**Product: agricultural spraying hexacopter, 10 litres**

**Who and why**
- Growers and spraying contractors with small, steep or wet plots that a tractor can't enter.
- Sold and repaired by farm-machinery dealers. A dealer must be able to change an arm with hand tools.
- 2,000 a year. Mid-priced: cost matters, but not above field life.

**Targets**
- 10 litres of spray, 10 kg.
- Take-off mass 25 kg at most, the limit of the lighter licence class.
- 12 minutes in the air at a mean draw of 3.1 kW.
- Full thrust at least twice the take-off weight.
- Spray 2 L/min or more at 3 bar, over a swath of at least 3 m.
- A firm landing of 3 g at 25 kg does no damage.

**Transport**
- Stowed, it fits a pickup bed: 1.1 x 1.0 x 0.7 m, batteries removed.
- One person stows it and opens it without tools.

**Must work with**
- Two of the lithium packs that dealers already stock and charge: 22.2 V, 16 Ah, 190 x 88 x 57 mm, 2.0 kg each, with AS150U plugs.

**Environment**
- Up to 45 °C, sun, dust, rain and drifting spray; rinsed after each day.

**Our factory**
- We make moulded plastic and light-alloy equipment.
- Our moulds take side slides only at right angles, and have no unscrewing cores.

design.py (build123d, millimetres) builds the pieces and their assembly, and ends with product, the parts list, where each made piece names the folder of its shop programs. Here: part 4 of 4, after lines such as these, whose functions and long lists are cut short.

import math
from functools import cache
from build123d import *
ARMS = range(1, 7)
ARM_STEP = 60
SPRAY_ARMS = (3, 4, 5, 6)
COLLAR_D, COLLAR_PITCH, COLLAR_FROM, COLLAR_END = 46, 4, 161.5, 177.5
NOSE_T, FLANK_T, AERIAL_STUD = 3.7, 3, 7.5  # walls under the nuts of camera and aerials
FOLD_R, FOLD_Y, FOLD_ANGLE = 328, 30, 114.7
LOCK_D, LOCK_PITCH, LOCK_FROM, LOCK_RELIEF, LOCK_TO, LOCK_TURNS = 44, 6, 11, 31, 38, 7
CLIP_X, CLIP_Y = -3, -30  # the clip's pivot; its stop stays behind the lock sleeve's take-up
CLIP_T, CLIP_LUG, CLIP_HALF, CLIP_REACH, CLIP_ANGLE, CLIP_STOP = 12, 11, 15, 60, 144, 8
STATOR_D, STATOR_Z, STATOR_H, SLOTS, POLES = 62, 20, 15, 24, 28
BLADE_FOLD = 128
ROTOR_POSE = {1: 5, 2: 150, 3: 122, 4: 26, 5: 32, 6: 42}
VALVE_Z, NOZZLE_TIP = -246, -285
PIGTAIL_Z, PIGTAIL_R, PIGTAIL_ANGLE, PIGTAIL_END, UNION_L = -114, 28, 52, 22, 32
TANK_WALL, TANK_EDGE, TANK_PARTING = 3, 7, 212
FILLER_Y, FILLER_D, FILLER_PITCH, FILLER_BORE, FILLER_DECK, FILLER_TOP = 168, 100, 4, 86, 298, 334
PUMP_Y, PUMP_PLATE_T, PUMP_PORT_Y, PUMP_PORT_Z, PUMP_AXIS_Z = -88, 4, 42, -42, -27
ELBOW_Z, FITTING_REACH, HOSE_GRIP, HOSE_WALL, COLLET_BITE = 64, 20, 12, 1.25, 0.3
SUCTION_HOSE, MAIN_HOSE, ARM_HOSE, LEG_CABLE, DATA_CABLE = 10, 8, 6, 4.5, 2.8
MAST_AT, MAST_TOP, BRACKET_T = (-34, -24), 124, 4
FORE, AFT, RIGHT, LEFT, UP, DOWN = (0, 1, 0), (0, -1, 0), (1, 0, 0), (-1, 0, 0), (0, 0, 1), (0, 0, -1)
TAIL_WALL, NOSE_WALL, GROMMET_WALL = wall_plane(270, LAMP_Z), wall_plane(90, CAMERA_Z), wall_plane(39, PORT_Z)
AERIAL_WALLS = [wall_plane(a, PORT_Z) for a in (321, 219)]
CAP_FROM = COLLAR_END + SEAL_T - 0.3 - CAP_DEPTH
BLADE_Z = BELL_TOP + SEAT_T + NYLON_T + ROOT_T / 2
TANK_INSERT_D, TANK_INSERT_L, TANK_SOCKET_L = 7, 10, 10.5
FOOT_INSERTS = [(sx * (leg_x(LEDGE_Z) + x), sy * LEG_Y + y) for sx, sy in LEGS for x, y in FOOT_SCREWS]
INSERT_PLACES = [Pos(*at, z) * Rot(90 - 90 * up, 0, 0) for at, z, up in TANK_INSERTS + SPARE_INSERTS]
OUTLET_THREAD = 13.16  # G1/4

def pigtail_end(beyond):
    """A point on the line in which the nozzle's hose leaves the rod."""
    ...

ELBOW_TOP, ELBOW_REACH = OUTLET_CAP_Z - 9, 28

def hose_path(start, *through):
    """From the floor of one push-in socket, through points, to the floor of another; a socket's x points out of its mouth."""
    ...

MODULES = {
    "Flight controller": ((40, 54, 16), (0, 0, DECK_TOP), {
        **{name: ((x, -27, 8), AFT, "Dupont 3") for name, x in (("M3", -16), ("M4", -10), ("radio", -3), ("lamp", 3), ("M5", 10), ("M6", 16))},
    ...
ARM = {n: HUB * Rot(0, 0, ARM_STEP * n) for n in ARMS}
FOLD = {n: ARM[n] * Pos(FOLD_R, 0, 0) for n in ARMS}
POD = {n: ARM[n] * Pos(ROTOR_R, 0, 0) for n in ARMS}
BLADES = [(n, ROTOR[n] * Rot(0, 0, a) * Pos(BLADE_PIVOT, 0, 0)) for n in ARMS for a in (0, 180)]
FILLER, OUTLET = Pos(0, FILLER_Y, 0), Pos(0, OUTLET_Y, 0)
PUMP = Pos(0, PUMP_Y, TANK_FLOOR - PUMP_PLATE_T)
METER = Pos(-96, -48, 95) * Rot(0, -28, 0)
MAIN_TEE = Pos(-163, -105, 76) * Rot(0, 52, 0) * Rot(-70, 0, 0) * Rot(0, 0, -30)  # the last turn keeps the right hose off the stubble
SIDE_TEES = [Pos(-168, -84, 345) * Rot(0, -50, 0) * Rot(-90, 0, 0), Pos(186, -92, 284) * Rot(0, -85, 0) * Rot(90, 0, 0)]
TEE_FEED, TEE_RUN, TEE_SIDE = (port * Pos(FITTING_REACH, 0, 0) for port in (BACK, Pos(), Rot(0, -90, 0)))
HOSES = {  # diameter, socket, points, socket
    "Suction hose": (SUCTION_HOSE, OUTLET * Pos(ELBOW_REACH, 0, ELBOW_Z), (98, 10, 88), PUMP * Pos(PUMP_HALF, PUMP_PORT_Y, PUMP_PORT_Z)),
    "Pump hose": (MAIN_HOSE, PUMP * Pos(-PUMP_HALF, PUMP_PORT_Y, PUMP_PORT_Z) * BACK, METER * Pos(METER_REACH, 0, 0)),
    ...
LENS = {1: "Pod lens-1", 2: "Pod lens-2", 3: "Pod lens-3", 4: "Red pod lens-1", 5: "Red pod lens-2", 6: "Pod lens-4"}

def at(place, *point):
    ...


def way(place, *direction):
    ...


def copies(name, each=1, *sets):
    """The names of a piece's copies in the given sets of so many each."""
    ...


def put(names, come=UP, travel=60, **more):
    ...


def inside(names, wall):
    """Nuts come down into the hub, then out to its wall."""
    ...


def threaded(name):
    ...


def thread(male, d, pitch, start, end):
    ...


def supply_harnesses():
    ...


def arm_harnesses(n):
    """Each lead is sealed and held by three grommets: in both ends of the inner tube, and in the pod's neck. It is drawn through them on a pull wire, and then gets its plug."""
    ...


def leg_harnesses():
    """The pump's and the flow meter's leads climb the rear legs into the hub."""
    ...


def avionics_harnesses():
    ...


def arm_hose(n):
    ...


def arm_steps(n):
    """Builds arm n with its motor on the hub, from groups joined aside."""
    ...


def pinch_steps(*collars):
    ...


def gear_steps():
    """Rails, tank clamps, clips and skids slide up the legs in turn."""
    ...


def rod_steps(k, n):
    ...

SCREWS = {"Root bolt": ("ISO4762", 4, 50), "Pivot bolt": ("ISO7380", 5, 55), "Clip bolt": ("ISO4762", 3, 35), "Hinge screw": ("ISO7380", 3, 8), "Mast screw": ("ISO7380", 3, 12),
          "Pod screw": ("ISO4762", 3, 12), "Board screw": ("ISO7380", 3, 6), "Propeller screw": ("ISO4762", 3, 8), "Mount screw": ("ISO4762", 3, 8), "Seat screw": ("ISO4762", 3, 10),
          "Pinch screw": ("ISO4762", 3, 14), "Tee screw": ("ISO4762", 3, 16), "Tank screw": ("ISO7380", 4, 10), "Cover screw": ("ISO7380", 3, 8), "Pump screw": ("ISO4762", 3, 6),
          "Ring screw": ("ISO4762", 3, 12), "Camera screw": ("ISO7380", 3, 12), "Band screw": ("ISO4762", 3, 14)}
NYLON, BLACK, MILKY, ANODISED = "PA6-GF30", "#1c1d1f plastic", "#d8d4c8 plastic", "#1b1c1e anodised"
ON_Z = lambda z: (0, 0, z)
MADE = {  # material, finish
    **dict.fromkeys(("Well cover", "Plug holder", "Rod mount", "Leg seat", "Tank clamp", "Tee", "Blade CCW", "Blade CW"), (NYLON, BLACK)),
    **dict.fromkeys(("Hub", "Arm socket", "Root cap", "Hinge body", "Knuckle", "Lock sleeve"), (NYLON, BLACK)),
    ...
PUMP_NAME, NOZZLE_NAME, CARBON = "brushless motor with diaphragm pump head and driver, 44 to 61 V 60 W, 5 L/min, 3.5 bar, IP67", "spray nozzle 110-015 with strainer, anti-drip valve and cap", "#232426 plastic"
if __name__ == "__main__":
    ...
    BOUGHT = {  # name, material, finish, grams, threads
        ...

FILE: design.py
        "Preload washer": ("wave spring washer 8.2 x 11.5 x 0.15, free height 1.5, 25 N at 0.8", "spring steel", "stainless steel", 0.1),
        "Blade bush": ("solid bronze bush 5 x 11 x 6", "phosphor bronze", "brass", 4), "Blade washer": ("nylon thrust washer 5.3 x 22 x 0.5", "nylon", "white plastic", 0.2),
        "Shaft clip": ("circlip DIN 471 8 x 0.8", "spring steel", "stainless steel", 0.2), "Retaining ring": ("spiral retaining ring for a DIN 472 groove, bore 19 x 1", "spring steel", "stainless steel", 0.6),
        **dict.fromkeys(("Knuckle pin", "Pod pin"), ("stainless spring pin ISO 8752 3 x 5", "stainless steel", "stainless steel", 0.2)),
        "Tank insert": ("knurled brass heat-set insert M4, 7 x 10", "brass", "brass", 2.3, [thread(False, 4, 0.7, ON_Z(0), ON_Z(-TANK_INSERT_L))]),
        "Main socket": ("AS150U anti-spark socket with precharge resistor, 90 A", "nylon", BLACK, 18),
        "Flight controller": ("agricultural flight controller 5 V 2 W with gyroscopes, accelerometers and barometer", "aluminium", "dark grey paint", 56),
        "Power module": ("power module, 12S in, 5 V 3 A out, with voltage sensing", "aluminium", "black paint", 35),
        "CAN hub": ("CAN hub 5 V", "ABS", BLACK, 15), "Receiver": ("2.4 GHz radio and video receiver 5 V 2 W", "ABS", BLACK, 20),
        "GNSS receiver": ("GNSS receiver with compass, CAN, 5 V 0.5 W", "ABS", "white plastic", 40),
        "Mast": ("GNSS mast 100 mm with M4 stud", "aluminium", ANODISED, 24, [thread(True, 4, 0.7, ON_Z(0), ON_Z(-BRACKET_T))]),
        "Aerial": ("2.4 GHz elbow whip aerial with brass stud M6 x 0.75 and lead", "ABS", BLACK, 14, [thread(True, 6, 0.75, ON_Z(0), ON_Z(-AERIAL_STUD))]),
        "Camera": ("FPV camera with two lamps, 5 V 2 W, IP67", "ABS", BLACK, 45),
        "Tail lamp": ("RGB status LED module 5 V 0.3 W", "PC", "white plastic", 3),
        "Riser grommet": ("EPDM grommet 11 x 4.3", "rubber EPDM", "black rubber", 1), "Wall grommet": ("EPDM grommet 11 x 2.6", "rubber EPDM", "black rubber", 1),
        "Tail grommet": ("silicone grommet 5 x 1.6", "silicone", "black rubber", 0.1),
        "Nozzle body": (NOZZLE_NAME, "PA6", BLACK, 26), "Nozzle cap": (NOZZLE_NAME, "acetal", "#10a878 plastic", 7),
        "Nozzle hose": ("PU hose 6x4, 170 long", "TPU", MILKY, 3), "Union": ("push-in union 6 mm", "acetal", BLACK, 5),
        "Main tee": ("push-in tee 8 mm", "acetal", BLACK, 12), "Side tee": ("push-in reducing tee 8 x 6 x 6 mm", "acetal", BLACK, 11),
        **{name: (f"PU hose {d}x{d - 2 * HOSE_WALL}, {hose_path(*route).length:.0f} long", "TPU", MILKY) for name, (d, *route) in HOSES.items()},
        "Elbow": ("long push-in elbow G1/4 x 10 mm with captive O-ring", "acetal", BLACK, 18, [thread(True, OUTLET_THREAD, 1.337, ON_Z(ELBOW_TOP - ELBOW_Z), ON_Z(ELBOW_TOP - ELBOW_Z + 8))]),
        "Strainer": ("tank strainer 38 mm, 50 mesh", "PP", "white plastic", 4), "Vent": ("push-in rubber breather valve 8 mm", "rubber EPDM", "black rubber", 4),
        "Pump": (PUMP_NAME, "PA6", BLACK, 258), "Pump rotor": (PUMP_NAME, "steel", "steel", 80), "Flow meter": ("Hall turbine flow meter 5 V, 0.3 to 6 L/min", "acetal", BLACK, 35),
        "Battery": ("lithium polymer pack 6S 22.2 V 16 Ah, 15C and 30C for seconds, with protection board and thermistor", "lithium polymer", "#17181a plastic", 1990),
        "Battery strap": ("hook-and-loop strap 25 mm", "fabric", "black fabric", 15),
    }
    STANDARD = {**{name: "{} M{}x{}".format(*size) for name, size in SCREWS.items()}, "Root nut": "ISO10511 M4", "Pivot nut": "ISO7040 M5",
                **dict.fromkeys(("Clip nut", "Pinch nut", "Tee nut", "Ring nut", "Camera nut", "Band nut"), "ISO10511 M3"), "Insert": "INSERT M3x5", "Tapping screw": "TAPPING 2.9x9.5",
                "Bearing outer ring": "BEARING 698", "Bearing inner ring": "BEARING 698", "Canopy washer": "NYLON M3", "Pivot washer": "ISO7089 M5", "Aerial nut": "ISO4035 M6x0.75", "Clinch nut": "CLINCH M3"}
    pieces = {**{name: {"folder": name.lower().replace(" ", "_"), **dict(zip(("material", "finish"), row))} for name, row in MADE.items()},
              **{name: dict(zip(("bought", "material", "finish", "grams", "threads"), row)) for name, row in BOUGHT.items()},
              **{name: {"bought": standard} for name, standard in STANDARD.items()}}
    for name in ("Hinge screw", "Pivot bolt", "Clip bolt", "Cover screw", "Mast screw", "Tank screw", "Pinch screw", "Band screw"):
        pieces[name]["finish"] = "stainless steel"
    pieces["Red pod lens"] = {**pieces["Pod lens"], "finish": "#e02828 plastic"}
    for name in ("Tether", "Shaft clip", "Retaining ring"):
        pieces[name]["flexible"] = True
    for name, (d, *_) in {**HOSES, "Nozzle hose": (ARM_HOSE,)}.items():
        pieces[name].update(flexible=True, tube=d)
    blade = lambda n, k: f"Blade {'CCW' if n % 2 else 'CW'}-{2 * ((n - 1) // 2) + k}"
    each = lambda n, **counts: [c for name, count in counts.items() for c in copies(name.replace("_", " "), count, n)]
    spun = lambda turns: {f"rotor {n}": 360 * turns * (1 if n % 2 else -1) + (ARM_STEP * n + 90 - ROTOR_POSE[n] + 180) % 360 - 180 for n in ARMS}  # ends square to the arm
    stowed = {f"blade {n}{side}": angle for n in ARMS for side, angle in (("a", 90), ("b", -90))}
    unlocked = {f"lock {n}": 360 * LOCK_TURNS for n in ARMS}

    product = {
        "name": "Agricultural spraying hexacopter, 10 litres",
        "yearly": 2000,
        "pieces": pieces,
        "bodies": {
            "frame": ["Hub-1"],
            **{f"arm {n}": [LENS[n], *each(n, Knuckle=1, Outer_tube=1, Motor_base=1, Pod_cover=1, Pod_gasket=2, Pod_screw=6, Controller_board=1, Board_screw=4, Thermal_pad=1, Neck_grommet=1, Tail_grommet=3,
                                           Stator=1, Bearing_outer_ring=2, Bearing_spacer=1, Retaining_ring=1, Lens_seal=1, Knuckle_pin=1, Pod_pin=1),
                            *(each(SPRAY_ARMS.index(n) + 1, Rod_mount=1, Mount_screw=2, Rod_coupling=1, Drop_rod=1, Nozzle_body=1, Nozzle_cap=1, Nozzle_hose=1, Union=1, Hose_clip=1, Ring_screw=1, Ring_nut=1) if n in SPRAY_ARMS else [])] for n in ARMS},
            **{f"sleeve {n}": each(n, Lock_sleeve=1) for n in ARMS},
            **{f"root cap {n}": each(n, Root_cap=1) for n in ARMS},
            **{f"clip {n}": each(n, Stowage_clip=1) for n in ARMS},
            **{f"rotor {n}": each(n, Bell=1, Shaft=1, Magnet_ring=1, Bearing_inner_ring=2, Shaft_clip=1, Preload_washer=1, Blade_seat=1, Propeller_screw=4, Blade_clamp=1, Blade_screw=2, Wave_washer=2, Blade_washer=4) for n in ARMS},
            **{f"blade {n}{'ab'[k - 1]}": [blade(n, k), f"Blade bush-{2 * n + k - 2}"] for n in ARMS for k in (1, 2)},
            "pump rotor": ["Pump rotor-1"], "filler cap": ["Filler cap-1", "Vent-1"]},
        "joins": [
            *(["Hub-1", c, "overmould"] for c in copies("Arm socket", len(ARMS))),
            *([c, "Hub-1", "glue"] for c in ("Tail lamp-1", "Tail lens-1")),
            *([c, "Hub-1", "press"] for c in copies("Insert", 32)),  # knurled, and melted in hot
            *([c, "Tank-1", "press"] for c in copies("Tank insert", len(INSERT_PLACES))),  # pressed in hot; the knurls, which stand 0.25 proud and sink into the melt, aren't drawn
            *([c, "Battery plate-1", "glue"] for c in copies("Pack pad", 4)), ["Neck band-1", "Filler neck-1", "clamp"],
            *([f"Blade bush-{2 * n + k - 2}", blade(n, k), "press"] for n in ARMS for k in (1, 2)),
            ["Filler neck-1", "Tank-1", "weld"], ["Outlet neck-1", "Tank-1", "weld"], ["Vent-1", "Filler cap-1", "snap"],
            *([f"{a}-1", f"{b}-1", "glue"] for a, b in (  # adhesive foam pads, which peel off for a change
                ("Flight controller", "Deck"), ("Power module", "Deck"), ("Receiver", "Hub"), ("CAN hub", "Hub"), ("GNSS receiver", "Mast"))),
            *([f"{a}-{n}", f"{b}-{n}", how] for n in ARMS for a, b, how in (
                ("Outer tube", "Knuckle", "glue"), ("Motor base", "Outer tube", "clamp"), ("Stator", "Motor base", "glue"), ("Stator", "Controller board", "solder"), ("Shaft", "Bell", "press"), ("Magnet ring", "Bell", "glue"),
                ("Knuckle pin", "Knuckle", "press"), ("Pod pin", "Motor base", "press"), ("Thermal pad", "Pod cover", "glue"))),  # the pad clings by its own tack
            *([LENS[n], f"Motor base-{n}", "glue"] for n in ARMS),
            *([f"Motor base-{n}", f"Neck grommet-{n}", "clamp"] for n in ARMS),  # the pod's halves squeeze it by 1 as they are screwed shut
            *([c, f"Inner tube-{n}", "press"] for n in ARMS for c in copies("Clinch nut", 8, n)),
            *([c, f"Inner tube-{n}", "press"] for n in ARMS for c in copies("Tube grommet", 2, n)),  # their skirts are 0.3 a side larger than the bore
            *([c, f"Motor base-{n}", "snap"] for n in ARMS for c in copies("Tail grommet", 3, n)),
            *([c, "Hub-1", "snap"] for c in ("Wall grommet-1", *copies("Riser grommet", 2))),
            *([c, f"Motor base-{n}", "press"] for n in ARMS for c in copies("Bearing outer ring", 2, n)),  # a transition fit between the post's lip and the retaining ring
            *([f"{a}-{k}", f"{b}-{k}", how] for k in range(1, 5) for a, b, how in (
                ("Rod coupling", "Rod mount", "press"), ("Drop rod", "Rod coupling", "press"), ("Nozzle body", "Drop rod", "glue"), ("Leg seat", "Leg", "clamp"), ("Tank clamp", "Leg", "clamp"),
                ("Nozzle hose", "Nozzle body", "press"), ("Union", "Nozzle hose", "press"))),  # push-in collets with O-rings
            *([f"Hose clip-{k}", f"Outer tube-{n}", "clamp"] for k, n in enumerate(SPRAY_ARMS, 1)),
            *([f"Leg clip-{k}", f"Leg-{2 * k}", "clamp"] for k in (1, 2)),
            *([f"{name}-{k + 1}", f"Skid-{k // 2 + 1}", "press"] for name in ("Skid sleeve", "Skid plug") for k in range(4)),
            *([f"Tee-{first + k}", tube, "clamp"] for first, bar in ((1, "Rail"), (5, "Skid")) for k in range(4) for tube in (f"Leg-{k + 1}", f"{bar}-{k // 2 + 1}")),
            *([f"{hose}-1", fitting, "press"] for hose, fittings in zip(HOSES, (  # push-in collets with O-rings
                ("Elbow-1", "Pump-1"), ("Pump-1", "Flow meter-1"), ("Flow meter-1", "Main tee-1"), ("Main tee-1", "Side tee-1"), ("Main tee-1", "Side tee-2"))) for fitting in fittings),
            *([f"Battery strap-{k}", c, "tie"] for k in (1, 2) for c in (f"Battery-{k}", "Battery plate-1"))],
        "joints": [
            *(joint for n in ARMS for joint in (
                {"name": f"fold {n}", "type": "hinge", "on": "frame", "moves": f"arm {n}", "at": at(FOLD[n], 0, FOLD_Y, 0), "axis": UP, "range": [0, FOLD_ANGLE],
                 "after": {**spun(0), **stowed, **unlocked, f"fold {n % 6 + 1}": 90},  # the pod comes to lie where the next arm stood
                 "holds_by": [f"Lock sleeve-{n}", f"Hinge body-{n}"]},  # folded, the tube snaps into the next arm's stowage clip, half a degree short of the stop
                {"name": f"lock {n}", "type": "screw", "on": f"arm {n}", "moves": f"sleeve {n}", "at": at(FOLD[n], LOCK_FROM, 0, 0), "axis": way(ARM[n], *RIGHT), "pitch": LOCK_PITCH, "range": [0, 360 * LOCK_TURNS], "comes_out": True},
                {"name": f"root cap {n}", "type": "screw", "on": "frame", "moves": f"root cap {n}", "at": at(ARM[n], CAP_FROM, 0, 0), "axis": way(ARM[n], *RIGHT), "pitch": COLLAR_PITCH, "range": [0, 1260], "comes_out": True},
                {"name": f"clip {n}", "type": "hinge", "on": "frame", "moves": f"clip {n}", "at": at(FOLD[n], CLIP_X, CLIP_Y, 0), "axis": UP, "range": [0, CLIP_ANGLE],
                 "holds_by": [f"Stowage clip-{n}", f"Hinge body-{n}"]},  # its bolt draws the fork onto the lug
                {"name": f"rotor {n}", "type": "hinge", "on": f"arm {n}", "moves": f"rotor {n}", "at": at(POD[n], 0, 0, STATOR_Z), "axis": UP})),
            *({"name": f"blade {n}{'ab'[k % 2]}", "type": "hinge", "on": f"rotor {n}", "moves": f"blade {n}{'ab'[k % 2]}", "at": at(pivot, 0, 0, BLADE_Z), "axis": UP, "range": [-BLADE_FOLD, BLADE_FOLD],
               "holds_by": [f"Blade washer-{2 * k + 2}", blade(n, k % 2 + 1)]} for k, (n, pivot) in enumerate(BLADES)),  # the wave washers press the clamp plate down on both roots
            {"name": "pump", "type": "hinge", "on": "frame", "moves": "pump rotor", "at": at(PUMP, 0, 0, PUMP_AXIS_Z), "axis": FORE},  # diaphragm and valves aren't drawn
            {"name": "filler", "type": "screw", "on": "frame", "moves": "filler cap", "at": at(FILLER, 0, 0, FILLER_TOP), "axis": UP, "pitch": FILLER_PITCH, "range": [0, 1890], "comes_out": True}],
        "stops": [{"joint": f"{joint} {n}", "at": angle, "between": [f"{piece}-{n}", f"Hinge body-{hinge}"]}
                  for n in ARMS for joint, angle, piece, hinge in (("fold", 0, "Knuckle", n), ("fold", FOLD_ANGLE, "Motor base", n % 6 + 1), ("clip", CLIP_ANGLE, "Stowage clip", n))],
        "slings": [["Tether-1", "frame", "filler cap"]],
        # 0.053 N m/A: 28 A without end, 60 A for seconds; 6,500 rpm under load
        "drives": [*({"joint": f"rotor {n}", "by": [f"Stator-{n}", f"Magnet ring-{n}"], "rated": 1.5, "peak": 3.2, "speed": 39000} for n in ARMS),
                   {"joint": "pump", "by": ["Pump-1", "Pump rotor-1"], "rated": 0.15, "peak": 0.4, "speed": 18000}],
        "tools": [{"on": "Tank-1", "at": [0, 0, TANK_PARTING], "payload_kg": 10}],
        "balances": True,  # it flies
        "harnesses": [*supply_harnesses(), *(h for n in ARMS for h in arm_harnesses(n)), *leg_harnesses(), *avionics_harnesses(), *map(arm_hose, SPRAY_ARMS)],
        "order": [
            {"put": ["Hub-1"]}, *(put(f"Arm socket-{n}", way(ARM[n], *RIGHT), 110) for n in ARMS),  # the sockets lie in the mould before the hub is shot
            put(copies("Insert", 10)), put(copies("Insert", 32)[10:], DOWN), put(copies("Riser grommet", 2), DOWN),
            *(put(name, wall.z_dir, 30) for name, wall in (("Tail lamp-1", TAIL_WALL), ("Tail lens-1", TAIL_WALL), ("Camera-1", NOSE_WALL), (copies("Camera screw", 2), NOSE_WALL), ("Wall grommet-1", GROMMET_WALL))),
            inside(copies("Camera nut", 2), NOSE_WALL),
            {"group": "well", "steps": [{"put": ["Well cover-1"]}, put("Lead grommet-1"), put("Distribution board-1"), put(copies("Tapping screw", 4))]},
            put("Well gasket-1", DOWN), put("@well", DOWN), put(copies("Main socket", 2), DOWN), put("Plug holder-1", DOWN), put(copies("Cover screw", 6), DOWN),
            *gear_steps(),
            *(step for n in ARMS for step in arm_steps(n)),
            {"group": "tank", "steps": [
                {"put": ["Tank-1"]}, *(put(f"Tank insert-{k}", way(place, *UP), 15) for k, place in enumerate(INSERT_PLACES, 1)),
                put("Filler neck-1"), put("Outlet neck-1", DOWN), put("Battery plate-1"), put(copies("Tank screw", 11)[8:]), put(copies("Pack pad", 4)),
                put("Pump plate-1", DOWN), put(copies("Tank screw", 15)[11:], DOWN), put(["Pump-1", "Pump rotor-1"], DOWN), put(copies("Pump screw", 4), DOWN),
                put("Strainer-1", DOWN), put("Outlet seal-1", DOWN), put("Outlet cap-1", DOWN), put("Elbow-1", DOWN, 30)]},
            put("@tank", DOWN, 350), *({"put": [f"Tank screw-{k}"], "path": [[0, 0, 14], [math.copysign(120, x), 0, 0]]} for k, (x, _) in enumerate(FOOT_INSERTS, 1)),
            *pinch_steps(5, 6, 7, 8),  # the tank sets its clamps' height before they are pinched
            *(step for k, n in enumerate(SPRAY_ARMS, 1) for step in rod_steps(k, n)),
            threaded("Suction hose-1"), threaded("Pump hose-1"), put("Flow meter-1", way(METER, *LEFT), 20), threaded("Meter hose-1"), put("Main tee-1", way(MAIN_TEE, *DOWN), 20),
            threaded("Left hose-1"), threaded("Right hose-1"), *(put(f"Side tee-{k}", way(tee, *RIGHT), 15) for k, tee in enumerate(SIDE_TEES, 1)),
            put("Mast-1"), put("GNSS receiver-1"), *(step for k, wall in enumerate(AERIAL_WALLS, 1) for step in (put(f"Aerial-{k}", wall.z_dir, 30), inside([f"Aerial nut-{k}"], wall))),
            put("Deck-1"), put(copies("Cover screw", 10)[6:]), put([f"{name}-1" for name in MODULES]),
            put("Canopy gasket-1"), put("Canopy-1", UP, 150), put(copies("Canopy washer", 6)), put(copies("Cover screw", 16)[10:]),
            *({"group": f"blade {2 * n + k - 2}", "steps": [{"put": [blade(n, k)]}, put(f"Blade bush-{2 * n + k - 2}")]} for n in ARMS for k in (1, 2)),
            put(copies("Blade seat", 6)), put(copies("Propeller screw", 24)), put(copies("Blade washer", 24)[::2]), *(put(f"@blade {k}") for k in range(1, 13)),
            put(copies("Blade washer", 24)[1::2]), put(copies("Blade clamp", 6)), put(copies("Wave washer", 12)), put(copies("Blade screw", 12)),
            put("Neck band-1", UP, 40), put("Band screw-1", RIGHT, 20), put("Band nut-1", LEFT, 15), put("Filler seal-1", UP, 30), put("Filler cap-1", UP, 40),
            {"put": ["Tether-1"], "in_place": "opened"},  # its large eye drops over the neck before the band, and the small one is bent over afterwards
            put("Vent-1", UP, 30),
            {"put": copies("Battery", 2), "path": [[0, 0, 4], [0, -300, 0]]}, *map(threaded, copies("Battery strap", 2))],  # the straps' overlaps and buckles aren't drawn
        "show": [{"light": True, "seconds": 0.2}, {"move": {**spun(6), "pump": 2160}, "seconds": 3.5, "steady": True},
                 {"move": {**stowed, **unlocked, **{f"clip {n}": CLIP_ANGLE for n in ARMS}}, "seconds": 1.2},
                 {"move": {f"fold {n}": FOLD_ANGLE - 7 for n in ARMS}, "seconds": 1.6}],
        "carries": [{"on": ["Tank-1"], "newtons": 100}],
        # The mass is the budget: 25 kg at take-off, less 10 kg of liquid; pieces and wire are estimated at 16.7 kg, which misses it. A rotor lifts 42 N at 4,200 rpm; at full throttle 102 N at 44.4 V, 117 N at 48 V and 130 N on full packs, 50.4 V
        "spec": {"grams": 15000, "volts": 44.4, "watts": 3100, "run_hours": 0.2, "loads": [{"on": "Motor base-6", "newtons": 130, "way": UP}],
                 "flows": [{"of": "water", "bar": 3.5, "in": at(OUTLET, 0, 0, ELBOW_TOP), "out": at(MAIN_TEE * TEE_SIDE, 0, 0, 0), "bore": 4},
                           {"of": "water", "bar": 3.5, "in": at(POD[6], *pigtail_end(PIGTAIL_END + UNION_L - 2)), "out": at(POD[6], 0, 0, NOZZLE_TIP + 1), "bore": 1}]},
    }
